**Background**

We sell automation parts from a catalogue to small machine shops, teaching workshops and robotics labs. Customers who load lathes and mills with an industrial robot ask for a heavy-duty pneumatic parallel gripper that survives chips and coolant. We expect to sell 800 a year.

**Goals**

- Two jaws that move in step, 6 mm total stroke, 754 N total grip at the jaws at 7 bar, for outside and inside gripping.
- One stroke in 0.1 s or less.
- Workpieces up to 3.7 kg, held by friction.
- Fingers up to 102 mm long; the jaws must withstand 250 N on each fingertip in either gripping direction.
- IP55, with an M3 port for purge air; -30 to 70 °C.
- 2 million cycles before service.
- Two later versions should share the housing: one with a 12 mm stroke, one that keeps some grip without air.

**Constraints**

- At most 95 x 45 x 60 mm and 450 g, without fingers, fittings and switches.
- Works cost of 150 euros or less.
- Filtered air at 2 to 7 bar from the customer's 5/2 valve, through M5 ports in a long side or M3 ports in the base, 35 mm apart and 13.6 mm off the centreline.
- Mounting on existing adapters: four holes on 47 x 30 mm, for M5 from below or M4 from above, with two 3 mm dowels on a diagonal of 47 x 14 mm. Brackets use two M4 bolts across the gripper, 47 mm apart and 23 mm above the base.
- Existing fingers: two M4 screws 9 mm apart, in 6 H7 locating counterbores 1.6 mm deep.
- Customers' own 4 mm round switches: magnetic ones in the usual C-grooves, and inductive ones that confirm open and closed separately.

**Design reasoning**

**What the jaws have to carry**

Each jaw must push 377 N over 3 mm. The harder case is the long finger. The tip is about 113 mm above the surface that holds the jaw down, so 250 N there makes 28 N·m, which tries to tip the jaw out of its guide. One jaw may also meet a misplaced workpiece first, so the drive must stand the whole 754 N from one side only.

**Getting 754 N out of 7 bar**

A rack and pinion gives no force gain. It needs 754 / 0.7 = 1,077 mm² before friction, a round bore of 37 mm. In the 45 mm width allowed, that leaves 4 mm a side, and the switch grooves alone are 4.7 mm deep. Levers do multiply, but their ratio changes with angle and they load small pins. I choose one piston that lifts a double wedge between the jaws. The ratio is constant and the jaws stay in step.

The ramps lean 24.5° from the piston's axis. A piston stroke of 7 mm moves each jaw 7 x tan 24.5° = 3.19 mm. The play in the ramps takes up to 0.18 mm, which leaves 3.01 mm. At 30° the drive would be shorter, but the grip falls to about 630 N. At 20° the grip rises, but the piston needs 1.8 mm more travel, in the cylinder and again in the wedge's room.

The bore is 40 x 23 mm with round ends, 806 mm², the same as a round bore of 32 mm. In a 40 mm wide body a round bore would touch the switch grooves. At 45 mm it would fit, with about 2.4 mm of wall, but it would use up the width allowance and add weight. The oval uses length that the jaws need anyway and leaves 3.8 mm behind the grooves.

Closing is the weaker direction, because the 9.92 mm rod takes up area: 729 mm² x 0.7 = 510 N. I allow 25 N for the seals and a friction coefficient of 0.1 (5.7°). The grip is then 485 x (1 / tan 30.2° - 0.1) = 784 N. That is only 4 percent in hand, so grease and surface finish matter.

**Wedge, ramps and keys**

Closing means pulling the jaws in, so each ramp is a T-rib in a slanted T-slot. The pull square to the ramp is 255 / sin 24.5° = 615 N a side. It bears on about 21 mm², which is 30 MPa in sliding contact, and twice that in a one-sided grip. Wedge and jaws are therefore case-hardened 16MnCr5, the wedge hard chromed and the jaws nickel plated. No grinding wheel reaches into a 2.5 mm slot, so the slot is finished before hardening, and the 2.34 mm rib has 0.08 mm of play a side to allow for distortion and plating.

The rod has at most 5.2 mm of bore to run in beside its seal. Two keys on the wedge's head run in keyways of the cover and take one-sided grips. With the jaws open they bear on 26 mm², so 754 N gives 29 MPa. Fully closed, only 0.9 mm of their height is still engaged. The pressure would reach about 200 MPa if the rod's bore did not share the load. Only a misplaced grip at the very end of travel meets this, but it stays open: the bore's share must be worked out before release, and if it is too small, the keys must be taller and the keyways deeper.

**A guide without rollers**

Ball or roller rails would run more freely, but they strain the cost aim and need room. I use plain slides. Each jaw has a flange 22.8 mm wide and 33.7 mm long under a neck 13.92 mm wide. It slides on the body's flat top; two ledges in the cover hold it down, and the cover's 14 mm channel guides its sides. The 28 N·m acts over an arm of about 22 mm, so the ledges take about 1,290 N. Spread over half the flange's length, with 3.3 mm of width on each ledge, that is 12 MPa. Edge pressures are several times higher where the jaw tilts in its play, so the sliding edges are chamfered and tumbled.

The jaws' own tops close the cover's windows from below, with a gap of 0.1 mm. Purge air enters beside the flange and blows out through that gap. Wipers would add friction that the grip can't spare.

**Housing and air**

The housing is three blocks: a 9 mm cap, a 23.5 mm body and a 16 mm cover. Body and cover are 7075-T6, hard anodised. In steel these two alone would add about 310 g and break the mass limit. Cap and piston carry less and are 6061-T6. At 800 a year, dies for castings or an extrusion would weigh on the price, so all three blocks are milled from flat bar and the cylinder is cut straight into the body, without a liner.

The body is 56 mm long at the base, and its top overhangs 13.5 mm at each end. The inductive switches stand under the overhangs, inside the gripper's length.

The left port opens the jaws through a cross drilling in the cap. The right one closes them through a slit under the cylinder's roof, above the seal's travel. The feeds are 2 mm. Opening in 0.1 s moves 5.6 cm³ at about 18 m/s, which is modest. The tightest place is where the closing feed meets its slit, about 1.5 x 1.5 mm. A stop boss on each piston face keeps the rim 1 mm off the end walls, so air reaches nearly the whole area at once.

The piston seal is an X-ring, which can't roll on the oval's straight flanks. All rings are cold-resistant nitrile. At 7 bar the cap is pushed off with about 670 N, or 167 N for each of its four M3 screws. Six M4 screws hold the cover. At 2.5 N·m each clamps with about 3.1 kN, against 1.3 kN on each middle screw when both long fingers are loaded.

**Switches and later versions**

Four magnets in the piston serve the groove switches. For the inductive ones, a pin under each jaw carries an M2 screw whose head is the target. It is set through a hole in the end face, one for open and one for closed. Left open, these holes would let coolant jets in to the guide, so an M5 plug closes each one. Its soft thread sealant lets it out again and is renewed after each setting.

A slit clamp holds each switch. It stands 1.2 mm below the overhang, and a rubber ring 1.5 mm thick, bonded to its top, is squeezed in between. The ring's 3.6 mm bore grips the switch, or the 4 mm pin that fills the clamp until a switch is fitted. Cables stay outside the housing.

The windows are 22.4 mm long, enough for 6 mm a jaw; that version needs its own jaws and wedge, and slimmer target pins set further out, since the body's slots for them are 11 mm long. Its targets come within 2.5 mm of the end faces, so its setting plugs can be only 2 mm long. Spring seats of 8 mm in piston, roof and cap leave room for springs in either direction.

**Assembly and service**

The rod seal and dowels go into the body first. The jaws, with their pins bonded in, slide up the wedge's ribs, and the set is lowered through the seal. The cover goes on next, since its keyways hold the wedge square while the piston is screwed to the rod from below. Then come the cap, the target screws and their plugs, the clamps with their rubber rings, the pins that stand in for switches, and the finger sleeves. One dowel of each pair is offset by 2 mm, so cap and cover fit one way only. The piston seal is changed from below with the cover in place; the rod seal needs the cover off as well.

**Check against the brief**

- Stroke: 3.01 mm a jaw at nominal sizes, before plating takes up some of the play, but not yet shown with tolerances. The piston's 7 mm of travel may come out only 0.03 mm short, so the limits on bore depth, piston height and the cap's well must be worked out, or the travel lengthened.
- Grip of 754 N: to be tested. I calculate 784 N at a friction of 0.1, but at 0.12 it would be about 740 N, a miss. Unless tests show the full grip, the ramps must lean 23.5°, which gives about 770 N at 0.12 for 0.3 mm more piston travel.
- Stroke time: to be tested.
- 3.7 kg: on short fingers, oily pads at a friction of 0.1 hold 2 x 377 x 0.1 = 75 N against a weight of 36 N, a factor of 2: met, once tests prove the grip. At 102 mm, guide friction takes about half the grip and the factor falls to about 1. Missed there with plain pads; long fingers need shaped pads or lighter parts. For plain pads the catalogue would have to lower the load as the fingers get longer, down to 3.7 / 2, about 1.8 kg, at 102 mm. That would bring back the factor of 2, once the grip is tested at that length too, but the buyer has yet to agree; until then the miss remains.
- 250 N at 102 mm: to be tested. The pad sees about 120 MPa beside its sleeve seats and the ledges 12 MPa on average, against yield points of about 590 MPa in the jaw's core and 500 MPa in the cover. But the lips of the jaw's T-slot thin to about 0.5 mm at the top of its inner end, and the sliding edges may wear. Fatigue at the seats and the lips' bending with the jaws open are still to be calculated; if the lips prove too weak, they must be thickened.
- IP55: to be tested. The setting holes in the end faces and the switch holes that lead into them are the weak point; left open, they would miss it. M5 plugs close the first. At the second, the rubber rings are squeezed from 1.5 to 1.2 mm, by 20 percent, and stretched from 3.6 to 4 mm round the switch or pin. A plug or pin that isn't put back opens the way again.
- Temperature and 2 million cycles: to be tested.
- Size and mass: met, 83 x 40 x 50.5 mm over the sleeves, and 395 g.
- Air, mounting, finger and switch interfaces: met in size and place; whether the magnets trip the groove switches is to be tested.
- Later versions: room provided; springs and the long-stroke drive are to be tested.
- 150 euros: not costed; every piece must be priced at 800 a year before release. Bar stock, plain guides, a cylinder without a liner and standard screws serve it.

One hazard is not yet settled. The ramp is far too steep to lock itself, so the grip goes when the air goes. Until the spring version exists, customers need a double check valve in the supply. The brief names only their 5/2 valve, so the buyer must confirm that the catalogue will require the second one.

design.py (build123d, millimetres) builds the pieces and their assembly, and ends with product, the parts list, where each made piece names the folder of its shop programs. Its other words: bodies: what moves as one, the first standing still; joins: how the copies of a body hold; joints: a tree, each at 0 in the pose drawn; stops: copies that meet at the end of a range; loops: pins that close a linkage; order: each copy with the way it comes from, and how far; show: about six seconds of the product at work; along: threaded on before the wire is fixed; part_of: the larger machine; yearly: how many are made in a year; spec: the ratings, loads, sizes and flows of such a product; drives: what moves each axis; tools: tool points with their payload.

FILE: design.py
"""Shielded two-jaw pneumatic parallel gripper: 32 mm equivalent bore, 6 mm stroke, 754 N at 7 bar. It stands open."""

from math import cos, pi, radians, sin, tan

from build123d import *


# Housing
LENGTH, WIDTH, BASE_LENGTH = 83, 40, 56
CAP_H, BODY_H, COVER_H, OVERHANG_H = 9, 23.5, 16, 7
CORNER_Y, CORNER_ANGLE = 3, 30
CORNER_X = CORNER_Y / tan(radians(CORNER_ANGLE))
STEP_Z = BODY_H - OVERHANG_H
SEAM_Z = CAP_H + BODY_H
SIDE_CHAMFER, END_CHAMFER = 3, 1.5

# Threads: ISO metric coarse; clearance holes to ISO 273
PITCH = {2: 0.4, 3: 0.5, 4: 0.7, 5: 0.8}
CLEARANCE = {3: 3.4, 4: 4.5, 5: 5.5}
CAP_SCREW = {2: (3.8, 1.5), 3: (5.5, 2.5), 4: (7, 3)}  # ISO 4762: head and key
SET_SCREW_KEY = {3: 1.5, 4: 2, 5: 2.5}  # ISO 4026
POINT_ANGLE, LEAD_IN, THREAD_LEAD = 140, 0.3, 0.1
REAM_STOCK, REAM_OVERRUN = 0.2, 1
TAP_LEAD, TAP_ROOM = 2.5, 1.5  # pitches: every thread's depth is full thread; the tap's lead and room for its chips lie beyond

# Wedge drive
JAW_STROKE, PISTON_STROKE, RAMP = 3, 7, 24.5  # the ramps lean from the piston's axis
RAMP_TRAVEL = PISTON_STROKE * tan(radians(RAMP))  # the jaw's stroke and the rib's backlash
HEAD_L, HEAD_W, HEAD_H, RAMP_SPAN = 21, 10, 5.9, 21.6  # the ramps' feet are blunted, as lead-ins
T_SLOT, T_SLOT_FLAT, THROAT_W, LIP = 2.5, 8.4, 5, 2.4  # the jaw's round-ended T-slot, measured square to the ramp
RIB_PLAY, SIDE_PLAY = 0.08, 0.2  # a side, with room for the quench and the plating
RIB = T_SLOT - 2 * RIB_PLAY
NECK_W, RIB_GROOVE, RIB_CHAMFER = 3.6, 3.2, 0.9  # the T on each ramp
ROOT_R, CORNER_R = 0.6, 0.5  # inside corners of hardened pieces, beside ground faces and elsewhere
KEY_SPAN, KEYWAY_L, KEYWAY_W, KEY_PLAY = 18.4, 20.8, 2.3, 0.08  # the head's keys run in the cover and take a one-sided grip off the rod
KEY_W = KEYWAY_W - KEY_PLAY
ROD_BORE, ROD_PLAY, ROD_L, ROD_LEAD = 10, 0.08, 16.8, (0.5, 0.9)  # 0.035 of play once coated
ROD_D = ROD_BORE - ROD_PLAY
ROD_RELIEF_D, ROD_RELIEF_W, RELIEF_ANGLE = 8.8, 1, 30  # run-out for the grinding wheel
ROD_THREAD = 8.5  # M4

# Cylinder and piston
BORE_L, BORE_W = 40, 23  # 806 mm2, as a round bore of 32
BORE_LEAD, BORE_LEAD_ANGLE = 0.6, 20  # the seal stands 0.2 beyond the bore
BORE_LEAD_H = BORE_LEAD / tan(radians(BORE_LEAD_ANGLE))
PISTON_PLAY, RIM_H, RIM_CHAMFER = 0.1, 7, 0.4
TOP_BOSS_D, TOP_BOSS_H, LOW_BOSS_D, LOW_BOSS_H = 12, 1, 11, 2.5  # the stops
PISTON_H = LOW_BOSS_H + RIM_H + TOP_BOSS_H
ROD_SEAT, SCREW_SEAT_D, SCREW_SEAT_H = 2, 7.5, 4.5
WELL_D, WELL_H = 12, 1.5
BORE_H = PISTON_H + PISTON_STROKE - WELL_H
SPRING_X, SPRING_SEAT_D = 11.1, 8  # the housing also serves the spring-assisted versions
CLOSING_SEAT_H, OPENING_SEAT_H = 5.5, 7  # in piston and roof, for a spring 12 to 19 long; in the cap, for one 8 to 15 long
MAGNET_D, MAGNET_H, MAGNET_X, MAGNET_Y, MAGNET_POCKET_D = 4, 3, 6.5, 7, 4.1  # like poles up

# Seals: the two that slide are squeezed 12 to 13 percent once coated, the others 20
PISTON_CORD, PISTON_GLAND_W, PISTON_GLAND_H = 1.78, 2.1, 1.57  # an X-ring, which can't roll on the oval's flanks
ROD_SEAL_BORE, ROD_CORD = 9.5, 1.5
ROD_GLAND_D, ROD_GLAND_W, ROD_GLAND_Z = 12.6, 2, 2  # above the cylinder's roof
CAP_CORD, CAP_GLAND_OFFSET, CAP_GLAND_W, CAP_GLAND_H = 1.2, 1.35, 1.5, 0.95
SMALL_CORD, SMALL_GLAND_H = 1, 0.8
JOINT_RING_D, FEED_RING_D = 7, 4  # outside

# Air
PORT_X, PORT_Z, PURGE_Z = 17, 6, 4  # M5 ports, of which the left one opens and the right one closes; M3 purge port
PORT_THREAD, PURGE_THREAD, PURGE_D = 5, 4, 1.5  # the M5 ports take ISO 16030 fittings
FEED_X, FEED_Y, FEED_D = 17.5, -13.6, 2
SLIT_D, SLIT_H, SLIT_AT = 12, 1.5, (13.1, -8.7)  # leads the closing air in under the roof
CROSS_FEED_Z, CROSS_PLUG_THREAD = 5.7, 4.5  # leads the opening air under the piston, M4 plug
MANIFOLD_THREAD = 4  # M3 ports in the base
PLUG_SINK = 0.2

# Mounting: 47 x 30 for M5 from below or M4 from above; 47 apart from the side
MOUNT_X, MOUNT_Y, MOUNT_CBORE_D, SIDE_MOUNT_Z = 23.5, 15, 7.4, 14
MOUNT_THREAD, MOUNT_HOLE_D, MOUNT_CBORE_H, SIDE_CBORE_H = 8, 4.3, 7, 9
DOWEL_D, DOWEL_L = 3, 8  # ISO 2338 m6
DOWEL_SEAT_D, DOWEL_SEAT = 2.99, 4  # the dowels are pressed into the body
DOWEL_SOCKET_D, DOWEL_SOCKET = 3.02, 4.5  # cover and cap slip over the dowels
BASE_DOWEL_Y, COVER_DOWEL_X = 7, 12.5  # the base has two 3 H7 holes for the adapter's dowels
DOWEL_OFFSET = 2  # one dowel of each pair stands aside, so that cap and cover go on one way only

# Cover and cap screws
COVER_SCREW_X, COVER_SCREW_Y, SCREW_POCKET_W, SCREW_POCKET_H = 32.5, 15.2, 8, 7
COVER_SCREW_THREAD = 5.5
CAP_SCREW_X, CAP_SCREW_Y, NOTCH_W, NOTCH_H = 12.5, 16, 6, 3.5
CAP_SCREW_THREAD = 5

# C-grooves for 4 mm round magnetic switches
GROOVE_X, GROOVE_Y, GROOVE_D, GROOVE_NECK, GROOVE_W, GROOVE_STEP = 5, 17.5, 4.4, 3.4, 5, 0.5
RECESS_W, RECESS_DEPTH, RECESS_R = 15, 4.7, 3

# Jaws and their guide
JAW_X = 24  # pad centre, open
PAD_L, PAD_W, PAD_R, PAD_H = 16, 9.6, 2.5, 16.5
WINDOW_PLAY, WINDOW_TRAVEL = 0.2, 6  # the cover also serves the long-stroke version
WINDOW_L = PAD_L + WINDOW_TRAVEL + 2 * WINDOW_PLAY
WINDOW_X = JAW_X - WINDOW_TRAVEL / 2
CHANNEL_L, CHANNEL_W, CHANNEL_H, CHANNEL_R = 75.6, 14, 13.5, 3.5
LEDGE_L, LEDGE_W, LEDGE_H, LEDGE_R = 77.6, 23.6, 5, 2.5  # each ledge holds the flange down on 3.3 of its width, and on 3.2 beside the end relief
GUIDE_PLAY, LEDGE_PLAY, ROOF_PLAY, PURGE_GAP = 0.08, 0.05, 0.1, 0.4  # 0.04 of play in width and 0.035 in height once coated
LEDGE_CHAMFER = 0.9  # clears the jaw's root, which keeps its grinding stock
END_RELIEF_L, END_RELIEF_W, END_RELIEF_H, END_RELIEF_R = 5.5, 16, 0.3, 1.1  # between the ledges, over the flange's unground end
END_RELIEF_X = (LEDGE_L - END_RELIEF_L) / 2
JAW_W, JAW_H = CHANNEL_W - GUIDE_PLAY, CHANNEL_H - ROOF_PLAY
FLANGE_W, FLANGE_H = LEDGE_W - 2 * PURGE_GAP, LEDGE_H - LEDGE_PLAY
FLANGE_R, FLANGE_CHAMFER, FLANGE_LEAD = 2, 0.2, 0.6  # no sharp edge of the jaw slides on the anodised guide
JAW_IN, JAW_OUT, BLOCK_OUT, JAW_NOSE = 19.2, 14.5, 13.5, 1  # from the pad's centre; when closed, the nose clears the roots of the wedge's keys
FINGER_PITCH, SLEEVE_D, SLEEVE_BORE, SLEEVE_PROUD = 9, 6, 4.2, 1.5  # M4 finger screws through 6 mm locating sleeves
SLEEVE_SEAT, FINGER_THREAD = 2.5, 6
SLEEVE_PLAY = 0.01  # 6 g6, a slip fit in the H7 seats of pad and finger

# Sensor targets and clamps, for 4 mm inductive switches
END_HOLE_D, END_HOLE_Z = 4.3, 19.8  # also the core of the setting plug's thread
SETTING_PLUG, SETTING_PLUG_L = 5, 4  # M5, clear of the target screw's head when the jaw is open
TARGET_SLOT_X, TARGET_SLOT_L, TARGET_SLOT_W, TARGET_SLOT_H = 22.5, 11, 5, 6.5
PIN_D, PIN_H, PIN_FLATS, TARGET_THREAD, PIN_COUNTERSINK = 6, 6.2, 4, 2, 2.8  # M2
PIN_SEAT_L, PIN_SEAT_H, PIN_PLAY = 9, 1.5, 0.04  # a slot in the jaw's sole takes the flats and lines the thread up with the end hole
SPIGOT_D, SPIGOT_H, SPIGOT_HOLE_D, SPIGOT_HOLE = 3, 3.5, 3.1, 4  # with room for retaining compound
TARGET_DROP = BODY_H - END_HOLE_Z
TARGET_X = 31  # under the screw's head, when it stands over the switch
SENSOR_X, SENSOR_D, SENSOR_HOLE_D = 32, 4, 4.6
SWITCH_SEAL_D, SWITCH_SEAL_H = 7, 1.2  # between clamp and overhang, squeezed from 1.5
SWITCH_PIN_L, SWITCH_PIN_TIP = 20, 0.5  # ISO 2338 h8, fills the clamp until a switch is fitted
CLAMP_H, CLAMP_T, CLAMP_CROWN, CLAMP_SHOULDER = 15, 6.6, 8.2, 6.8
CLAMP_FRONT, CLAMP_BACK, CLAMP_STEP = 3.8, 8.7, 2
CLAMP_SLIT, SLIT_SAW_D, SLIT_SAW_AT = 0.5, 25, (-10.6, 17.2)  # the slit ends above the mounting screw
CROSS_SLIT_Z, CROSS_SAW_D, CROSS_SAW_Y = 8.5, 16, -4  # frees the leaf that pinches the switch
LEAF_RELIEF, LEAF_RELIEF_R = 1, 4.5  # a flute in the clamp's back thins the leaf's root to 1
CLAMP_SCREW_Y, CLAMP_SCREW_PITCH = 5.7, 9
CLAMP_THREAD, CLAMP_HOLE_D, PILOT_D = 5.8, 3.2, 3.1  # the pinch screw's tip stands in a pilot hole of the body and keeps the clamp upright
CLAMP_Z = STEP_Z - SWITCH_SEAL_H - CLAMP_H
CLAMP_LOW_Z = (CLAMP_H - CLAMP_SCREW_PITCH) / 2
CLAMP_HIGH_Z = CLAMP_LOW_Z + CLAMP_SCREW_PITCH

# Heights above the base, with the jaws open
ROOF_Z = CAP_H + BORE_H
PISTON_Z = ROOF_Z - PISTON_H
WEDGE_Z = ROOF_Z - ROD_SEAT + ROD_L

# Patterns
SIDES = (1, -1)
MOUNTS = [(i * MOUNT_X, j * MOUNT_Y) for i in SIDES for j in SIDES]
CAP_SCREWS = [(i * CAP_SCREW_X, j * CAP_SCREW_Y) for i in SIDES for j in SIDES]
CORNER_SCREWS = [(i * COVER_SCREW_X, j * COVER_SCREW_Y) for i in SIDES for j in SIDES]
MIDDLE_SCREWS = [(0, j * COVER_SCREW_Y) for j in SIDES]
GROOVES = [(i * GROOVE_X, j * GROOVE_Y) for i in SIDES for j in SIDES]
MAGNETS = [(i * MAGNET_X, j * MAGNET_Y) for i in SIDES for j in SIDES]
BASE_DOWELS = [(i * MOUNT_X, -i * BASE_DOWEL_Y) for i in SIDES]
CAP_DOWELS = [(MOUNT_X, BASE_DOWEL_Y), (-MOUNT_X, -BASE_DOWEL_Y - DOWEL_OFFSET)]
COVER_DOWELS = [(COVER_DOWEL_X + DOWEL_OFFSET, COVER_SCREW_Y), (-COVER_DOWEL_X, -COVER_SCREW_Y)]
FEEDS = [(i * FEED_X, FEED_Y) for i in SIDES]
SPRING_SEATS = [(i * SPRING_X, 0) for i in SIDES]
FINGER_HOLES = [(i * FINGER_PITCH / 2, 0) for i in SIDES]

UP, DOWN, LEFT, RIGHT, FRONT, BACK = (0, 0, 1), (0, 0, -1), (-1, 0, 0), (1, 0, 0), (0, -1, 0), (0, 1, 0)
ON_FLOOR = (Align.CENTER, Align.CENTER, Align.MIN)
HANGING = (Align.CENTER, Align.CENTER, Align.MAX)
ALONG_RAMP = Vector(-sin(radians(RAMP)), 0, cos(radians(RAMP)))
OFF_RAMP = Vector(cos(radians(RAMP)), 0, sin(radians(RAMP)))
RAMP_FOOT = Vector(RAMP_SPAN / 2, 0, 0)  # on the wedge
JAW_RAMP_FOOT = RAMP_FOOT + Vector(-JAW_X, 0, WEDGE_Z - SEAM_Z) + OFF_RAMP * RIB_PLAY  # on the jaw
FLANGE_TIP = Vector(FLANGE_LEAD - JAW_IN, 0, FLANGE_H)  # where the flange's lead-in begins


def at(places, z, out=UP):
    """Places on a level face that looks toward out."""
    return Locations(*[Plane((x, y, z), z_dir=out) for x, y in places])


def on(points, out):
    """Places on an upright face that looks toward out."""
    return Locations(*[Plane(point, z_dir=out) for point in points])


def hole(d, depth, lead=0, point=False):
    """A hole into the face at each place, with a 45 degree lead-in and the drill's point."""
    Cylinder(d / 2, depth, align=HANGING, mode=Mode.SUBTRACT)
    if lead:
        Cone(d / 2, d / 2 + lead, lead, align=HANGING, mode=Mode.SUBTRACT)
    if point:
        with Locations((0, 0, -depth)):
            Cone(0, d / 2, d / 2 / tan(radians(POINT_ANGLE / 2)), align=HANGING, mode=Mode.SUBTRACT)


def tap_depth(m, full):
    """How deep the tap's tip goes, for that depth of full thread."""
    return full + TAP_LEAD * PITCH[m]


def drill_depth(m, full):
    return tap_depth(m, full) + TAP_ROOM * PITCH[m]


def tapped(m, full, drilled=None):
    """A thread into the face at each place, and its tap drill's hole beyond it."""
    hole(m, tap_depth(m, full), THREAD_LEAD)
    hole(m - PITCH[m], drilled or drill_depth(m, full), point=True)


def reamed(d, depth):
    """A blind reamed hole into the face at each place, and its pilot hole beyond it."""
    hole(d, depth, LEAD_IN)
    hole(round(d - REAM_STOCK, 1), depth + REAM_OVERRUN, point=True)


def top_outline():
    """The plan of the cover and of the body's overhang."""
    x, y = LENGTH / 2, WIDTH / 2
    half = [(x, CORNER_Y - y), (x, y - CORNER_Y), (x - CORNER_X, y), (CORNER_X - x, y)]
    return half + [(-u, -v) for u, v in half]


def oval(offset=0):
    """Length and width of the cylinder's outline, moved outward by offset."""
    return BORE_L + 2 * offset, BORE_W + 2 * offset


def open_slots(places, width):
    """A sketch of round-ended slots that run from each place out through the nearer long face."""
    with BuildSketch() as slots:
        for x, y in places:
            out = WIDTH / 2 if y > 0 else -WIDTH / 2
            SlotCenterPoint((x, out), (x, y), width)
    return slots.sketch


def edges_at(part, z):
    return part.edges().filter_by(lambda e: abs(e.bounding_box().min.Z - z) < 1e-4 and abs(e.bounding_box().max.Z - z) < 1e-4)


def root_edges(part):
    """The edges at which bosses or openings leave the second highest level face."""
    return [edge for wire in part.faces().filter_by(Plane.XY).sort_by(Axis.Z)[-2].inner_wires() for edge in wire.edges()]


def make_body():
    with BuildPart() as body:
        Box(BASE_LENGTH, WIDTH, STEP_Z, align=ON_FLOOR)
        with BuildSketch(Plane.XY.offset(STEP_Z)):
            Polygon(*top_outline(), align=None)
        extrude(amount=OVERHANG_H)

        # oval cylinder, with a lead-in for the piston's seal
        with BuildSketch():
            SlotOverall(*oval())
        extrude(amount=BORE_H, mode=Mode.SUBTRACT)
        for z, offset in ((0, BORE_LEAD), (BORE_LEAD_H, 0)):
            with BuildSketch(Plane.XY.offset(z)):
                SlotOverall(*oval(offset))
        loft(ruled=True, mode=Mode.SUBTRACT)
        with at(SPRING_SEATS, BORE_H, DOWN):
            hole(SPRING_SEAT_D, CLOSING_SEAT_H, LEAD_IN)

        # rod bore and the gland of its seal
        with at([(0, 0)], BODY_H):
            hole(ROD_BORE, BODY_H - BORE_H, LEAD_IN)
        with at([(0, 0)], BORE_H + ROD_GLAND_Z, DOWN):
            hole(ROD_GLAND_D, ROD_GLAND_W)

        # air ports and feeds
        with on([(i * PORT_X, -WIDTH / 2, PORT_Z) for i in SIDES], FRONT):
            tapped(5, PORT_THREAD)
        for feed, depth in zip(FEEDS, (BORE_H, PORT_Z)):
            with at([feed], 0, DOWN):
                hole(FEED_D, depth, point=True)
        with at([SLIT_AT], BORE_H):
            hole(SLIT_D, SLIT_H)

        # mounting holes, upright and across
        with at(MOUNTS, 0, DOWN):
            tapped(5, MOUNT_THREAD, BODY_H)
        with on([(i * MOUNT_X, -WIDTH / 2, SIDE_MOUNT_Z) for i in SIDES], FRONT):
            CounterBoreHole(MOUNT_HOLE_D / 2, MOUNT_CBORE_D / 2, SIDE_CBORE_H, WIDTH)

        # threads and dowel holes for cap and cover
        with at(CAP_SCREWS, 0, DOWN):
            tapped(3, CAP_SCREW_THREAD)
        with at(CAP_DOWELS, 0, DOWN):
            reamed(DOWEL_SEAT_D, DOWEL_SEAT)
        with at(CORNER_SCREWS, BODY_H):
            tapped(4, OVERHANG_H)
        with at(MIDDLE_SCREWS, BODY_H):
            tapped(4, COVER_SCREW_THREAD)
        with at(COVER_DOWELS, BODY_H):
            reamed(DOWEL_SEAT_D, DOWEL_SEAT)

        # switch grooves
        with BuildSketch():
            with Locations(*GROOVES):
                Circle(GROOVE_D / 2)
            with GridLocations(2 * GROOVE_X, WIDTH, 2, 2):
                Rectangle(GROOVE_NECK, WIDTH - 2 * GROOVE_Y)
                Rectangle(GROOVE_W, 2 * GROOVE_STEP)
        extrude(amount=BODY_H, mode=Mode.SUBTRACT)

        # room for the targets, the holes that reach them, and the clamps' threads and pilot holes
        with BuildSketch(Plane.XY.offset(BODY_H)):
            with GridLocations(2 * TARGET_SLOT_X, 0, 2, 1):
                SlotOverall(TARGET_SLOT_L, TARGET_SLOT_W)
        extrude(amount=-TARGET_SLOT_H, mode=Mode.SUBTRACT)
        for i, out in zip(SIDES, (RIGHT, LEFT)):
            with on([(i * LENGTH / 2, 0, END_HOLE_Z)], out):
                hole(END_HOLE_D, LENGTH / 2 - JAW_X)
                hole(SETTING_PLUG, tap_depth(SETTING_PLUG, SETTING_PLUG_L + PLUG_SINK), THREAD_LEAD)
            with at([(i * SENSOR_X, 0)], STEP_Z, DOWN):
                hole(SENSOR_HOLE_D, END_HOLE_Z - STEP_Z, LEAD_IN, point=True)
            with on([(i * BASE_LENGTH / 2, -i * CLAMP_SCREW_Y, CLAMP_Z + CLAMP_LOW_Z)], out):
                tapped(3, CLAMP_THREAD)
            with on([(i * BASE_LENGTH / 2, -i * CLAMP_SCREW_Y, CLAMP_Z + CLAMP_HIGH_Z)], out):
                hole(PILOT_D, BASE_LENGTH / 2 - MOUNT_X, THREAD_LEAD)
    return body.part


def make_cover():
    with BuildPart() as cover:
        with BuildSketch():
            Polygon(*top_outline(), align=None)
        extrude(amount=COVER_H)

        # chamfers along the sides and across the ends
        for plane, span, size in ((Plane.YZ, WIDTH, SIDE_CHAMFER), (Plane.XZ, LENGTH, END_CHAMFER)):
            with BuildSketch(plane) as section:
                Rectangle(span, COVER_H, align=(Align.CENTER, Align.MIN))
                chamfer(section.vertices().group_by(Axis.Y)[-1], size)
            extrude(amount=LENGTH, both=True, mode=Mode.INTERSECT)

        # stepped jaw guide, with lead-ins
        with BuildSketch():
            RectangleRounded(LEDGE_L, LEDGE_W, LEDGE_R)
        extrude(amount=LEDGE_H, mode=Mode.SUBTRACT)
        with BuildSketch():
            RectangleRounded(CHANNEL_L, CHANNEL_W, CHANNEL_R)
        extrude(amount=CHANNEL_H, mode=Mode.SUBTRACT)
        for level, size in enumerate((LEAD_IN, LEDGE_CHAMFER)):
            chamfer(cover.faces().filter_by(Plane.XY).sort_by(Axis.Z)[level].inner_wires()[0].edges(), size)
        with BuildSketch(Plane.XY.offset(LEDGE_H)):
            with GridLocations(2 * END_RELIEF_X, 0, 2, 1):
                RectangleRounded(END_RELIEF_L, END_RELIEF_W, END_RELIEF_R)
        extrude(amount=END_RELIEF_H, mode=Mode.SUBTRACT)

        # keyways for the wedge's head, with a lead-in
        with BuildSketch():
            SlotOverall(KEYWAY_L, KEYWAY_W, rotation=90)
        extrude(amount=CHANNEL_H, mode=Mode.SUBTRACT)
        for z, lead in ((LEDGE_H, LEAD_IN), (LEDGE_H + LEAD_IN, 0)):
            with BuildSketch(Plane.XY.offset(z)):
                SlotOverall(KEYWAY_L + 2 * lead, KEYWAY_W + 2 * lead, rotation=90)
        loft(ruled=True, mode=Mode.SUBTRACT)

        # windows, with lead-ins that clear the pads' roots
        with BuildSketch(Plane.XY.offset(CHANNEL_H)):
            with GridLocations(2 * WINDOW_X, 0, 2, 1):
                RectangleRounded(WINDOW_L, PAD_W + 2 * WINDOW_PLAY, PAD_R + WINDOW_PLAY)
        extrude(amount=COVER_H, mode=Mode.SUBTRACT)
        chamfer(root_edges(cover), LEAD_IN)

        # screw pockets, switch grooves and holes
        pockets = Plane.XY.offset(COVER_H) * open_slots(CORNER_SCREWS + MIDDLE_SCREWS, SCREW_POCKET_W)
        extrude(pockets, amount=SCREW_POCKET_H, dir=DOWN, mode=Mode.SUBTRACT)
        extrude(open_slots(GROOVES, GROOVE_W), amount=COVER_H, dir=UP, mode=Mode.SUBTRACT)
        with at(CORNER_SCREWS + MIDDLE_SCREWS, 0, DOWN):
            hole(CLEARANCE[4], COVER_H - SCREW_POCKET_H)
        with at(MOUNTS, COVER_H):
            CounterBoreHole(MOUNT_HOLE_D / 2, MOUNT_CBORE_D / 2, MOUNT_CBORE_H, COVER_H)
        with at(COVER_DOWELS, 0, DOWN):
            reamed(DOWEL_SOCKET_D, DOWEL_SOCKET)

        # purge port
        with on([(-PORT_X, -WIDTH / 2, PURGE_Z)], FRONT):
            tapped(3, PURGE_THREAD)
            hole(PURGE_D, (WIDTH - LEDGE_W) / 2)
    return cover.part


def make_base_cap():
    with BuildPart() as cap:
        with BuildSketch():
            Rectangle(BASE_LENGTH, WIDTH)
            with GridLocations(0, WIDTH, 1, 2):
                RectangleRounded(RECESS_W, 2 * RECESS_DEPTH, RECESS_R, mode=Mode.SUBTRACT)
        extrude(amount=CAP_H)

        # seal gland, the piston's well and the spring seats
        with BuildSketch(Plane.XY.offset(CAP_H)):
            SlotOverall(*oval(CAP_GLAND_OFFSET + CAP_GLAND_W / 2))
            SlotOverall(*oval(CAP_GLAND_OFFSET - CAP_GLAND_W / 2), mode=Mode.SUBTRACT)
        extrude(amount=-CAP_GLAND_H, mode=Mode.SUBTRACT)
        with at([(0, 0)], CAP_H):
            hole(WELL_D, WELL_H, LEAD_IN)
        with at(SPRING_SEATS, CAP_H):
            hole(SPRING_SEAT_D, OPENING_SEAT_H, LEAD_IN)

        # feeds with their rings' seats and manifold ports
        with at(FEEDS, CAP_H):
            hole(FEED_RING_D, SMALL_GLAND_H)
            hole(FEED_D, CAP_H)
        with at(FEEDS, 0, DOWN):
            tapped(3, MANIFOLD_THREAD)

        # cross drilling from the opening feed to the cylinder
        with on([(-FEED_X, WIDTH / 2, CROSS_FEED_Z)], BACK):
            tapped(4, CROSS_PLUG_THREAD, WIDTH / 2 - FEED_Y)
        with at([(-FEED_X, 0)], CAP_H):
            hole(FEED_D, CAP_H - CROSS_FEED_Z)

        # screw notches, mounting and dowel holes
        extrude(open_slots(CAP_SCREWS, NOTCH_W), amount=NOTCH_H, dir=UP, mode=Mode.SUBTRACT)
        with at(CAP_SCREWS, CAP_H):
            hole(CLEARANCE[3], CAP_H)
        with at(MOUNTS, CAP_H):
            hole(CLEARANCE[5], CAP_H)
        with at(CAP_DOWELS, CAP_H):
            reamed(DOWEL_SOCKET_D, DOWEL_SOCKET)
        for z, out in ((CAP_H, UP), (0, DOWN)):
            with at(BASE_DOWELS, z, out):
                hole(DOWEL_D, CAP_H, LEAD_IN)
    return cap.part


def flange_outline():
    """The jaw's plan: corners as x, y, radius."""
    y = FLANGE_W / 2
    half = [(-JAW_IN, JAW_NOSE - y, 0), (JAW_NOSE - JAW_IN, -y, 0), (JAW_OUT, -y, FLANGE_R)]
    return half + [(u, -v, r) for u, v, r in reversed(half)]


def make_jaw():
    with BuildPart() as jaw:
        # flange and guide block, trimmed to the plan
        with BuildSketch():
            with Locations((JAW_OUT, 0)):
                RectangleRounded(LENGTH, FLANGE_W, FLANGE_R, align=(Align.MAX, Align.CENTER))
        extrude(amount=FLANGE_H)
        chamfer(edges_at(jaw, FLANGE_H), FLANGE_CHAMFER)
        with BuildSketch(Plane.XY.offset(FLANGE_H)):
            with Locations((BLOCK_OUT, 0)):
                RectangleRounded(LENGTH / 2, JAW_W, CHANNEL_R, align=(Align.MAX, Align.CENTER))
        extrude(amount=JAW_H - FLANGE_H)
        fillet(root_edges(jaw), ROOT_R)
        with BuildSketch() as plan:
            Polygon(*[corner[:2] for corner in flange_outline()], align=None)
            fillet(plan.vertices().group_by(Axis.X)[-1], FLANGE_R)
        extrude(amount=JAW_H, mode=Mode.INTERSECT)

        # lead-ins round the sole and at the flange's inner end
        chamfer(edges_at(jaw, 0), FLANGE_CHAMFER)
        with BuildSketch(Plane(FLANGE_TIP, x_dir=OFF_RAMP, z_dir=ALONG_RAMP)):
            with GridLocations(0, JAW_W + 2 * ROOT_R + FLANGE_W, 1, 2):
                Rectangle(2 * FLANGE_LEAD, FLANGE_W, align=(Align.MAX, Align.CENTER))
        extrude(amount=FLANGE_LEAD, mode=Mode.SUBTRACT)

        # finger pad
        with BuildSketch(Plane.XY.offset(JAW_H)):
            RectangleRounded(PAD_L, PAD_W, PAD_R)
        extrude(amount=PAD_H - JAW_H)
        fillet(root_edges(jaw), CORNER_R)

        # slanted T-slot for the wedge, and the clearing in front of its lips
        across = (Align.MAX, Align.CENTER)
        with BuildSketch(Plane(JAW_RAMP_FOOT, x_dir=OFF_RAMP, z_dir=ALONG_RAMP)):
            with Locations((-T_SLOT / 2, 0)):
                SlotCenterToCenter(T_SLOT_FLAT, T_SLOT, rotation=90)
            Rectangle(T_SLOT + LIP, THROAT_W, align=across)
            with Locations((-T_SLOT - LIP, 0)):
                RectangleRounded(JAW_H, HEAD_W + 2 * SIDE_PLAY, CORNER_R, align=across)
        extrude(amount=PAD_H, both=True, mode=Mode.SUBTRACT)

        # finger threads under the sleeves' seats
        with at(FINGER_HOLES, PAD_H):
            hole(SLEEVE_D, SLEEVE_SEAT, LEAD_IN)
        with at(FINGER_HOLES, PAD_H - SLEEVE_SEAT):
            tapped(4, FINGER_THREAD)

        # seat of the target pin
        with BuildSketch():
            SlotOverall(PIN_SEAT_L, PIN_FLATS + PIN_PLAY)
        extrude(amount=PIN_SEAT_H, mode=Mode.SUBTRACT)
        chamfer(jaw.faces().sort_by(Axis.Z)[0].inner_wires()[0].edges(), LEAD_IN)
        with at([(0, 0)], PIN_SEAT_H, DOWN):
            hole(SPIGOT_HOLE_D, SPIGOT_HOLE, LEAD_IN, point=True)
    return jaw.part


def make_wedge():
    with BuildPart() as wedge:
        # head, with a key on each flank
        with BuildSketch() as plan:
            Rectangle(HEAD_L, HEAD_W)
            Rectangle(KEY_W, KEY_SPAN)
            fillet(plan.vertices().sort_by_distance((0, 0, 0))[:4], ROOT_R)
        extrude(amount=HEAD_H)

        # a ramp at each end, with a groove in each flank behind it
        with BuildSketch(Plane(RAMP_FOOT, x_dir=OFF_RAMP, z_dir=ALONG_RAMP)):
            Rectangle(HEAD_H, 2 * HEAD_W, align=(Align.MIN, Align.CENTER))
            with Locations(*[(x, j * HEAD_W / 2) for x in (0, -RIB) for j in SIDES]):
                RegularPolygon(RIB_CHAMFER, 4)
            with Locations(*[(-RIB, j * (NECK_W + HEAD_W) / 2) for j in SIDES]):
                RectangleRounded(RIB_GROOVE, HEAD_W, ROOT_R, align=(Align.MAX, Align.CENTER))
        ramp = extrude(amount=HEAD_L, both=True, mode=Mode.PRIVATE)
        add(ramp, mode=Mode.SUBTRACT)
        mirror(ramp, Plane.YZ, mode=Mode.SUBTRACT)

        # rod
        r, relief = ROD_D / 2, ROD_RELIEF_D / 2
        with BuildSketch(Plane.XZ):
            Polygon((0, -ROD_L), (r - ROD_LEAD[0], -ROD_L), (r, ROD_LEAD[1] - ROD_L), (r, 0), (0, 0), align=None)
            with BuildSketch(mode=Mode.SUBTRACT) as run_out:
                Polygon((relief, 0), (relief, -ROD_RELIEF_W), (relief + 1, -ROD_RELIEF_W - 1 / tan(radians(RELIEF_ANGLE))), (relief + 1, 0), align=None)
                fillet(run_out.vertices().group_by(Axis.X)[0], CORNER_R)
        revolve(axis=Axis.Z)
        with at([(0, 0)], -ROD_L, DOWN):
            tapped(4, ROD_THREAD)
    return wedge.part


def make_piston():
    rim_top = LOW_BOSS_H + RIM_H
    with BuildPart() as piston:
        with BuildSketch(Plane.XY.offset(LOW_BOSS_H)):
            SlotOverall(*oval(-PISTON_PLAY))
        extrude(amount=RIM_H)
        chamfer(piston.edges().filter_by(Plane.XY), RIM_CHAMFER)
        with BuildSketch(Plane.XY.offset(LOW_BOSS_H + RIM_H / 2)):
            SlotOverall(*oval())
            SlotOverall(*oval(-PISTON_GLAND_H), mode=Mode.SUBTRACT)
        extrude(amount=PISTON_GLAND_W / 2, both=True, mode=Mode.SUBTRACT)

        # stop bosses
        Cylinder(LOW_BOSS_D / 2, LOW_BOSS_H, align=ON_FLOOR)
        chamfer(edges_at(piston, 0), LEAD_IN)
        with Locations((0, 0, rim_top)):
            Cylinder(TOP_BOSS_D / 2, TOP_BOSS_H, align=ON_FLOOR)

        # seats for the rod, its ring and its screw
        with at([(0, 0)], PISTON_H):
            hole(ROD_BORE, ROD_SEAT, LEAD_IN)
            hole(JOINT_RING_D, ROD_SEAT + SMALL_GLAND_H)
            hole(CLEARANCE[4], PISTON_H)
        with at([(0, 0)], 0, DOWN):
            hole(SCREW_SEAT_D, SCREW_SEAT_H, LEAD_IN)

        # magnet pockets and spring seats
        with at(MAGNETS, rim_top):
            hole(MAGNET_POCKET_D, MAGNET_H, LEAD_IN)
        with at(SPRING_SEATS, rim_top):
            hole(SPRING_SEAT_D, CLOSING_SEAT_H, LEAD_IN)
    return piston.part


def make_sleeve():
    with BuildPart() as sleeve:
        Cylinder((SLEEVE_D - SLEEVE_PLAY) / 2, SLEEVE_SEAT + SLEEVE_PROUD, align=ON_FLOOR)
        chamfer(sleeve.edges().filter_by(GeomType.CIRCLE), LEAD_IN)
        Hole(SLEEVE_BORE / 2)
    return sleeve.part


def make_target_pin():
    with BuildPart() as pin:
        # shank with two flats, and spigot
        with BuildSketch(Plane.XY.offset(PIN_SEAT_H)):
            Circle(PIN_D / 2)
            Rectangle(2 * PIN_D, PIN_FLATS, mode=Mode.INTERSECT)
        extrude(amount=-PIN_SEAT_H - PIN_H)
        with Locations((0, 0, PIN_SEAT_H)):
            Cylinder(SPIGOT_D / 2, SPIGOT_H, align=ON_FLOOR)
        chamfer(edges_at(pin, PIN_SEAT_H + SPIGOT_H), LEAD_IN)

        # thread for the target screw, countersunk at both ends, so that the pin fits either way round
        for i, out in zip(SIDES, (RIGHT, LEFT)):
            with on([(i * PIN_D / 2, 0, -TARGET_DROP)], out):
                CounterSinkHole(TARGET_THREAD / 2, PIN_COUNTERSINK / 2, PIN_D, 90)
    return pin.part


def make_sensor_clamp():
    sensor = SENSOR_X - BASE_LENGTH / 2
    with BuildPart() as clamp:
        with BuildSketch() as plan:
            with BuildLine():
                Polyline((CLAMP_SHOULDER, CLAMP_FRONT), (0, CLAMP_FRONT), (0, -CLAMP_BACK), (CLAMP_T, -CLAMP_BACK),
                         (CLAMP_T, -CLAMP_FRONT), (CLAMP_SHOULDER, -CLAMP_FRONT))
                ThreePointArc((CLAMP_SHOULDER, -CLAMP_FRONT), (CLAMP_CROWN, 0), (CLAMP_SHOULDER, CLAMP_FRONT))
            make_face()
            with Locations((CLAMP_T, -CLAMP_STEP)):  # the crown is cut back for the screw heads
                Rectangle(CLAMP_H, CLAMP_H, align=(Align.MIN, Align.MAX), mode=Mode.SUBTRACT)
            with Locations((LEAF_RELIEF - LEAF_RELIEF_R, 0)):
                Circle(LEAF_RELIEF_R, mode=Mode.SUBTRACT)
        extrude(amount=CLAMP_H)
        with at([(sensor, 0)], 0, DOWN):
            hole(SENSOR_D, CLAMP_H, LEAD_IN)

        # the lower screw mounts the clamp through solid metal, the upper one draws the leaf onto the switch
        with on([(CLAMP_T, -CLAMP_SCREW_Y, CLAMP_LOW_Z)], RIGHT):
            hole(CLAMP_HOLE_D, CLAMP_T)
        with on([(CLAMP_T, -CLAMP_SCREW_Y, CLAMP_HIGH_Z)], RIGHT):
            hole(CLEARANCE[3], CLAMP_T - sensor)
            hole(3, CLAMP_T)

        # two saw cuts part the leaf from the rest
        with BuildSketch(Plane.YZ.offset(sensor)):
            with Locations(SLIT_SAW_AT):
                Circle(SLIT_SAW_D / 2)
        extrude(amount=CLAMP_SLIT / 2, both=True, mode=Mode.SUBTRACT)
        with BuildSketch(Plane.XY.offset(CROSS_SLIT_Z)):
            saw_x = sensor + (CLAMP_SLIT - CROSS_SAW_D) / 2
            SlotCenterPoint((saw_x, -CLAMP_BACK), (saw_x, CROSS_SAW_Y), CROSS_SAW_D)
        extrude(amount=CLAMP_SLIT / 2, both=True, mode=Mode.SUBTRACT)
    return clamp.part


def make_switch_seal():
    """A flat rubber ring, as it lies squeezed round a switch or pin."""
    with BuildPart() as seal:
        Cylinder(SWITCH_SEAL_D / 2, SWITCH_SEAL_H, align=ON_FLOOR)
        Hole(SENSOR_D / 2)
    return seal.part


def make_screw(m, length):
    """ISO 4762 socket cap screw."""
    head, key = CAP_SCREW[m]
    with BuildPart() as screw:
        Cylinder(head / 2, m, align=ON_FLOOR)
        chamfer(edges_at(screw, m), 0.1 * m)
        Cylinder(m / 2, length, align=HANGING)
        chamfer(edges_at(screw, -length), 0.12 * m)
        with BuildSketch(Plane.XY.offset(m)):
            RegularPolygon(key / 2, 6, major_radius=False)
        extrude(amount=-0.55 * m, mode=Mode.SUBTRACT)
    return screw.part


def make_plug(m, length):
    """ISO 4026 set screw."""
    with BuildPart() as plug:
        Cylinder(m / 2, length, align=HANGING)
        chamfer(edges_at(plug, -length), 0.12 * m)
        with BuildSketch():
            RegularPolygon(SET_SCREW_KEY[m] / 2, 6, major_radius=False)
        extrude(amount=-0.39 * length, mode=Mode.SUBTRACT)
    return plug.part


def make_rod(d, length, edge):
    """A dowel or a disc magnet."""
    with BuildPart() as rod:
        Cylinder(d / 2, length, align=ON_FLOOR)
        chamfer(rod.edges().filter_by(GeomType.CIRCLE), edge)
    return rod.part


def make_ring(bore, cord):
    with BuildPart() as ring:
        Torus((bore + cord) / 2, cord / 2)
    return ring.part


def make_oval_ring(offset, cord, lobed=False):
    """An O-ring, or an X-ring with its four lobes, as it lies in its oval gland."""
    with BuildPart() as ring:
        with BuildSketch(mode=Mode.PRIVATE) as gland:
            SlotOverall(*oval(offset))
        path = gland.wire()
        with BuildSketch(Plane(path @ 0, x_dir=UP, z_dir=path % 0)):
            if lobed:
                RectangleRounded(cord, cord, 0.25 * cord)
                with PolarLocations(0.65 * cord, 4):
                    Circle(0.27 * cord, mode=Mode.SUBTRACT)
            else:
                Circle(cord / 2)
        sweep(path=path)
    return ring.part

if __name__ == "__main__":
    jaw, sleeve, pin, clamp = make_jaw(), make_sleeve(), make_target_pin(), make_sensor_clamp()
    cover_screw, cap_screw, target_screw = make_screw(4, 14), make_screw(3, 10), make_screw(TARGET_THREAD, 10)
    clamp_screw, pinch_screw, port_plug = make_screw(3, 12), make_screw(3, 8), make_plug(3, 3)
    dowel, magnet = make_rod(DOWEL_D, DOWEL_L, LEAD_IN), make_rod(MAGNET_D, MAGNET_H, 0.2)
    setting_plug, switch_seal, switch_pin = make_plug(SETTING_PLUG, SETTING_PLUG_L), make_switch_seal(), make_rod(SENSOR_D, SWITCH_PIN_L, LEAD_IN)
    feed_ring = make_ring(FEED_RING_D - 2 * SMALL_CORD, SMALL_CORD)

    ends, flip, outward = [Rot(0, 0, 0), Rot(0, 0, 180)], Rot(180, 0, 0), Rot(0, 90, 0)
    jaws = [end * Pos(JAW_X, 0, SEAM_Z) for end in ends]
    clamps = [end * Pos(BASE_LENGTH / 2, 0, CAP_H + CLAMP_Z) for end in ends]
    targets = [end * Pos(TARGET_X + shift, 0, CAP_H + END_HOLE_Z) for end, shift in zip(ends, (JAW_STROKE, 0))]  # set for closed, and for open
    rim_z = PISTON_Z + LOW_BOSS_H

    assembly = Compound(children=[
        Pos(0, 0, CAP_H) * make_body(),  # Body-1
        Pos(0, 0, SEAM_Z) * make_cover(),  # Cover-1
        Pos(0, 0, 0) * make_base_cap(),  # Base cap-1
        *[place * jaw for place in jaws],  # Jaw
        *[place * Pos(x, y, PAD_H - SLEEVE_SEAT) * sleeve for place in jaws for x, y in FINGER_HOLES],  # Locating sleeve
        *[place * pin for place in jaws],  # Target pin
        *[place * outward * target_screw for place in targets],  # Target screw
        Pos(0, 0, WEDGE_Z) * make_wedge(),  # Wedge-1
        Pos(0, 0, PISTON_Z) * make_piston(),  # Piston-1
        Pos(0, 0, PISTON_Z + SCREW_SEAT_H) * flip * make_screw(4, 12),  # Piston screw-1
        *[Pos(x, y, rim_z + RIM_H - MAGNET_H) * magnet for x, y in MAGNETS],  # Magnet
        Pos(0, 0, rim_z + RIM_H / 2) * make_oval_ring(-PISTON_GLAND_H / 2, PISTON_CORD, lobed=True),  # Piston seal-1
        Pos(0, 0, ROOF_Z - ROD_SEAT - SMALL_GLAND_H / 2) * make_ring(JOINT_RING_D - 2 * SMALL_CORD, SMALL_CORD),  # Piston joint ring-1
        Pos(0, 0, ROOF_Z + ROD_GLAND_Z + ROD_GLAND_W / 2) * make_ring(ROD_SEAL_BORE, ROD_CORD),  # Rod seal-1
        Pos(0, 0, CAP_H - CAP_GLAND_H / 2) * make_oval_ring(CAP_GLAND_OFFSET, CAP_CORD),  # Cap seal-1
        *[Pos(x, y, CAP_H - SMALL_GLAND_H / 2) * feed_ring for x, y in FEEDS],  # Feed ring
        *[Pos(x, y, PLUG_SINK) * flip * port_plug for x, y in FEEDS],  # Port plug
        Pos(-FEED_X, WIDTH / 2 - PLUG_SINK, CROSS_FEED_Z) * Rot(-90, 0, 0) * make_plug(4, 4),  # Drilling plug-1
        *[end * Pos(LENGTH / 2 - PLUG_SINK, 0, CAP_H + END_HOLE_Z) * outward * setting_plug for end in ends],  # Setting plug
        *[Pos(x, y, CAP_H + DOWEL_SEAT - DOWEL_L) * dowel for x, y in CAP_DOWELS],  # Dowel
        *[Pos(x, y, SEAM_Z - DOWEL_SEAT) * dowel for x, y in COVER_DOWELS],  # Dowel
        *[Pos(x, y, NOTCH_H) * flip * cap_screw for x, y in CAP_SCREWS],  # Cap screw
        *[Pos(x, y, SEAM_Z + COVER_H - SCREW_POCKET_H) * cover_screw for x, y in CORNER_SCREWS + MIDDLE_SCREWS],  # Cover screw
        *[place * clamp for place in clamps],  # Sensor clamp
        *[place * Pos(CLAMP_T, -CLAMP_SCREW_Y, CLAMP_LOW_Z) * outward * clamp_screw for place in clamps],  # Clamp screw
        *[place * Pos(CLAMP_T, -CLAMP_SCREW_Y, CLAMP_HIGH_Z) * outward * pinch_screw for place in clamps],  # Pinch screw
        *[end * Pos(SENSOR_X, 0, CAP_H + STEP_Z - SWITCH_SEAL_H) * switch_seal for end in ends],  # Switch seal
        *[end * Pos(SENSOR_X, 0, CAP_H + STEP_Z + SWITCH_PIN_TIP - SWITCH_PIN_L) * switch_pin for end in ends],  # Switch pin
    ])


def copies(name, *numbers):
    return [f"{name}-{n}" for n in numbers]


def ramp_way(side):
    """Down and outward along the ramp of the jaw on that side."""
    return [-side * ALONG_RAMP.X, 0, -ALONG_RAMP.Z]


def jaw_steps(n):
    return [{"put": [f"Jaw-{n}"]}, {"put": [f"Target pin-{n}"], "from": DOWN, "travel": 8}]


def glued(name, count, to):
    return [[f"{name}-{n}", to.format(n), "glue"] for n in range(1, count + 1)]


BAR, JAW_FORCE, STROKE_SECONDS = 7, 377, 0.07
LONGEST_FINGER, FINGERTIP_FORCE = 102, 250
PISTON_AREA = (BORE_L - BORE_W) * BORE_W + pi * BORE_W ** 2 / 4
OPENING_FORCE, CLOSING_FORCE = (round(area * BAR / 10) for area in (PISTON_AREA, PISTON_AREA - pi * ROD_D ** 2 / 4))
OLIVE = "#83824d anodised aluminium"
RAMP_POINT = RAMP_FOOT + Vector(0, 0, WEDGE_Z) + ALONG_RAMP * HEAD_H / 2 - OFF_RAMP * RIB / 2
NBR = {"material": "rubber NBR", "finish": "black rubber"}  # a cold-resistant compound, for -35 to 80 C

# Supply: filtered air at 2 to 7 bar from an outside 5/2 valve, 10.7 cm3 swept a cycle. There is no electric part:
# switches for the grooves and clamps are the user's options, and so are fingers and fittings.
# Seals, ramps and guides run in PTFE grease. Screws are tightened to 2.5 N m (M4) and 1 N m (M3), pinch screws to 0.15 N m.
# No assist springs are fitted: a double check valve in the user's supply keeps the grip if the air fails.
product = {
    "name": "Heavy-duty pneumatic parallel gripper, 83 mm",
    "yearly": 800,
    "part_of": "industrial robot",
    "pieces": {
        "Body": {"folder": "body", "material": "aluminium 7075-T6", "finish": OLIVE},
        "Cover": {"folder": "cover", "material": "aluminium 7075-T6", "finish": OLIVE},
        "Base cap": {"folder": "base_cap", "material": "aluminium 6061-T6", "finish": "#c8802a anodised aluminium"},
        "Jaw": {"folder": "jaw", "material": "case-hardening steel 16MnCr5", "finish": "satin nickel"},
        "Wedge": {"folder": "wedge", "material": "case-hardening steel 16MnCr5", "finish": "hard chrome"},
        "Piston": {"folder": "piston", "material": "aluminium 6061-T6", "finish": "#9a9c98 anodised aluminium"},
        "Locating sleeve": {"folder": "locating_sleeve", "material": "stainless steel 420", "finish": "stainless steel"},
        "Target pin": {"folder": "target_pin", "material": "free-cutting steel 11SMnPb30", "finish": "blackened steel"},
        "Sensor clamp": {"folder": "sensor_clamp", "material": "aluminium 6061-T6", "finish": "#222224 anodised aluminium"},
        "Cover screw": {"bought": "ISO4762 M4x14", "finish": "blackened steel"},
        "Cap screw": {"bought": "ISO4762 M3x10", "finish": "blackened steel"},
        "Piston screw": {"bought": "ISO4762 M4x12", "finish": "blackened steel"},
        "Target screw": {"bought": "ISO4762 M2x10", "finish": "zinc steel"},
        "Clamp screw": {"bought": "ISO4762 M3x12", "finish": "stainless steel"},
        "Pinch screw": {"bought": "ISO4762 M3x8", "finish": "stainless steel"},
        "Port plug": {"bought": "ISO4026 M3x3", "finish": "stainless steel"},
        "Drilling plug": {"bought": "ISO4026 M4x4", "finish": "stainless steel"},
        "Setting plug": {"bought": "ISO4026 M5x4", "finish": "stainless steel"},
        "Dowel": {"bought": "ISO2338 3x8"},
        "Switch pin": {"bought": "ISO2338 4x20", "finish": "stainless steel"},
        "Magnet": {"bought": "MAGNET 4x3"},
        "Piston seal": {"bought": "X-ring 29.87 x 1.78 NBR 70", "grams": 0.3, **NBR},
        "Cap seal": {"bought": "O-ring 35 x 1.2 NBR 70", "grams": 0.2, **NBR},
        "Rod seal": {"bought": "ORING 9.5x1.5", **NBR},
        "Piston joint ring": {"bought": "ORING 5x1", **NBR},
        "Feed ring": {"bought": "ORING 2x1", **NBR},
        "Switch seal": {"bought": "flat ring 7 x 3.6 x 1.5 NBR 70", "grams": 0.05, **NBR},
    },
    "bodies": {
        "housing": ["Body-1"],
        "piston": ["Piston-1", "Wedge-1", "Piston screw-1", "Piston seal-1", "Piston joint ring-1", *copies("Magnet", 1, 2, 3, 4)],
        "right jaw": ["Jaw-1", "Target pin-1", "Target screw-1", *copies("Locating sleeve", 1, 2)],
        "left jaw": ["Jaw-2", "Target pin-2", "Target screw-2", *copies("Locating sleeve", 3, 4)],
    },
    "joins": [
        *[[f"Dowel-{n}", "Body-1", "press"] for n in (1, 2, 3, 4)],
        # the clamp's leaf pinches the pin as it does a switch
        *[[f"Switch pin-{n}", f"Sensor clamp-{n}", "press"] for n in (1, 2)],
        *glued("Magnet", 4, "Piston-1"), *glued("Target pin", 2, "Jaw-{}"), *glued("Switch seal", 2, "Sensor clamp-{}"),
        # the sleeves slip into their seats, and the user's fingers shut them in
        *[[f"Locating sleeve-{n}", f"Jaw-{(n + 1) // 2}", "rests"] for n in (1, 2, 3, 4)],
        # medium-strength threadlocker, which a key undoes
        *glued("Piston screw", 1, "Wedge-1"), *glued("Cover screw", 6, "Body-1"), *glued("Cap screw", 4, "Body-1"), *glued("Clamp screw", 2, "Body-1"),
        # low-strength threadlocker, which keeps a setting and lets it be changed
        *glued("Target screw", 2, "Target pin-{}"), *glued("Pinch screw", 2, "Sensor clamp-{}"),
        # thread sealant, which makes the plugs airtight
        *glued("Port plug", 2, "Base cap-1"), *glued("Drilling plug", 1, "Base cap-1"), *glued("Setting plug", 2, "Body-1"),
    ],
    "joints": [  # the backlash takes 0.15 off each jaw's range, which leaves its 3 mm stroke
        {"name": "piston", "type": "slide", "on": "housing", "moves": "piston", "at": [0, 0, ROOF_Z], "axis": UP, "range": [-PISTON_STROKE, 0]},
        {"name": "right jaw", "type": "slide", "on": "housing", "moves": "right jaw", "at": [JAW_X, 0, SEAM_Z + LEDGE_H], "axis": RIGHT, "range": [-RAMP_TRAVEL, 0]},
        {"name": "left jaw", "type": "slide", "on": "housing", "moves": "left jaw", "at": [-JAW_X, 0, SEAM_Z + LEDGE_H], "axis": LEFT, "range": [-RAMP_TRAVEL, 0]},
    ],
    "loops": [  # what runs in each jaw's slanted T-slot is no pin but a flat rib of the wedge
        {"between": [name, "piston"], "type": "slot", "at": [side * RAMP_POINT.X, 0, RAMP_POINT.Z], "axis": BACK, "along": ramp_way(side)}
        for name, side in zip(("right jaw", "left jaw"), SIDES)
    ],
    "stops": [
        {"joint": "piston", "at": 0, "between": ["Piston-1", "Body-1"]},
        {"joint": "piston", "at": -PISTON_STROKE, "between": ["Piston-1", "Base cap-1"]},
    ],
    "drives": [  # the cylinder closes with less force than it opens, since the rod takes up some of its area
        {"joint": "piston", "by": ["Body-1", "Piston-1"], "rated": CLOSING_FORCE, "peak": OPENING_FORCE, "speed": round(PISTON_STROKE / STROKE_SECONDS), "brake": False},
    ],
    "tools": [{"on": "Cover-1", "at": [0, 0, SEAM_Z + PAD_H], "payload_kg": 3.7}],
    "order": [
        {"put": ["Body-1"]},
        {"put": ["Rod seal-1"], "from": UP, "travel": 10},
        {"put": copies("Dowel", 1, 2), "from": DOWN, "travel": 8},
        {"put": copies("Dowel", 3, 4), "from": UP, "travel": 8},
        {"group": "right jaw", "steps": jaw_steps(1)},
        {"group": "left jaw", "steps": jaw_steps(2)},
        {"group": "wedge and jaws", "steps": [
            {"put": ["Wedge-1"]},
            {"put": ["@right jaw"], "from": ramp_way(1), "travel": 20},
            {"put": ["@left jaw"], "from": ramp_way(-1), "travel": 20},
        ]},
        {"put": ["@wedge and jaws"], "from": UP, "travel": 20},
        {"put": ["Cover-1"], "from": UP, "travel": 25},  # its keyways hold the wedge square while the piston screw is tightened
        {"put": copies("Cover screw", 1, 2, 3, 4, 5, 6), "from": UP, "travel": 28},
        {"group": "piston", "steps": [
            {"put": ["Piston-1"]},
            {"put": copies("Magnet", 1, 2, 3, 4), "from": UP, "travel": 8},
            {"put": ["Piston joint ring-1"], "from": UP, "travel": 8},
            {"put": ["Piston seal-1"], "from": UP, "travel": 10},
        ]},
        {"put": ["@piston"], "from": DOWN, "travel": 25},
        {"put": ["Piston screw-1"], "from": DOWN, "travel": 30},
        {"group": "cap", "steps": [
            {"put": ["Base cap-1"]},
            {"put": copies("Port plug", 1, 2), "from": DOWN, "travel": 8},
            {"put": ["Drilling plug-1"], "from": BACK, "travel": 8},
            {"put": ["Cap seal-1", *copies("Feed ring", 1, 2)], "from": UP, "travel": 6},
        ]},
        {"put": ["@cap"], "from": DOWN, "travel": 15},
        {"put": copies("Cap screw", 1, 2, 3, 4), "from": DOWN, "travel": 18},
        *[step for n, out in ((1, RIGHT), (2, LEFT)) for step in (
            {"put": [f"Target screw-{n}"], "from": out, "travel": 25},
            {"put": [f"Setting plug-{n}"], "from": out, "travel": 8},
            {"group": f"clamp {n}", "steps": [{"put": [f"Sensor clamp-{n}"]}, {"put": [f"Switch seal-{n}"], "from": UP, "travel": 6}, {"put": [f"Pinch screw-{n}"], "from": out, "travel": 12}]},
            {"put": [f"@clamp {n}"], "from": out, "travel": 18},
            {"put": [f"Clamp screw-{n}"], "from": out, "travel": 22},
            {"put": [f"Switch pin-{n}"], "from": DOWN, "travel": 24},
        )],
        {"put": copies("Locating sleeve", 1, 2, 3, 4), "from": UP, "travel": 6},
    ],
    "show": [
        {"move": {"piston": -PISTON_STROKE}, "seconds": 1.5},
        {"move": {"piston": -PISTON_STROKE}, "seconds": 0.6},
        {"move": {"piston": 0}, "seconds": 1.5},
        {"move": {"piston": -PISTON_STROKE}, "seconds": 0.6},
        {"move": {"piston": 0}, "seconds": 0.6},
        {"move": {"piston": -PISTON_STROKE}, "seconds": 0.6},
        {"move": {"piston": 0}, "seconds": 0.6},
    ],
    "spec": {
        "size": [LENGTH, WIDTH, SEAM_Z + PAD_H + SLEEVE_PROUD],
        "grams": 395,
        "ip": 55,
        "mates": [["Body-1", "M5"], ["Jaw-1", "M4"], ["Jaw-2", "M4"], ["Cover-1", "M3"]],
        "work": [  # each jaw takes half of the piston's force
            {"drive": "piston", "by": "fluid", "out": name, "travel": JAW_STROKE, "newtons": JAW_FORCE, "rated": CLOSING_FORCE / 2}
            for name in ("right jaw", "left jaw")
        ],
        "loads": [
            {"in": "Body-1", "bar": BAR},
            *[{"on": f"Jaw-{n}", "newtons": force, "way": way, "at": [way[0] * JAW_X, 0, SEAM_Z + PAD_H + finger]}
              for n, way in ((1, RIGHT), (2, LEFT)) for force, finger in ((JAW_FORCE, 0), (FINGERTIP_FORCE, LONGEST_FINGER))],
        ],
        "flows": [
            {"of": "air", "bar": BAR, "in": [-PORT_X, 1 - WIDTH / 2, CAP_H + PORT_Z], "out": [-SPRING_X, 0, CAP_H + 0.5], "bore": 1.5},  # opening
            {"of": "air", "bar": BAR, "in": [PORT_X, 1 - WIDTH / 2, CAP_H + PORT_Z], "out": [SPRING_X, 0, ROOF_Z - 1], "bore": 1},  # closing
        ],
    },
}
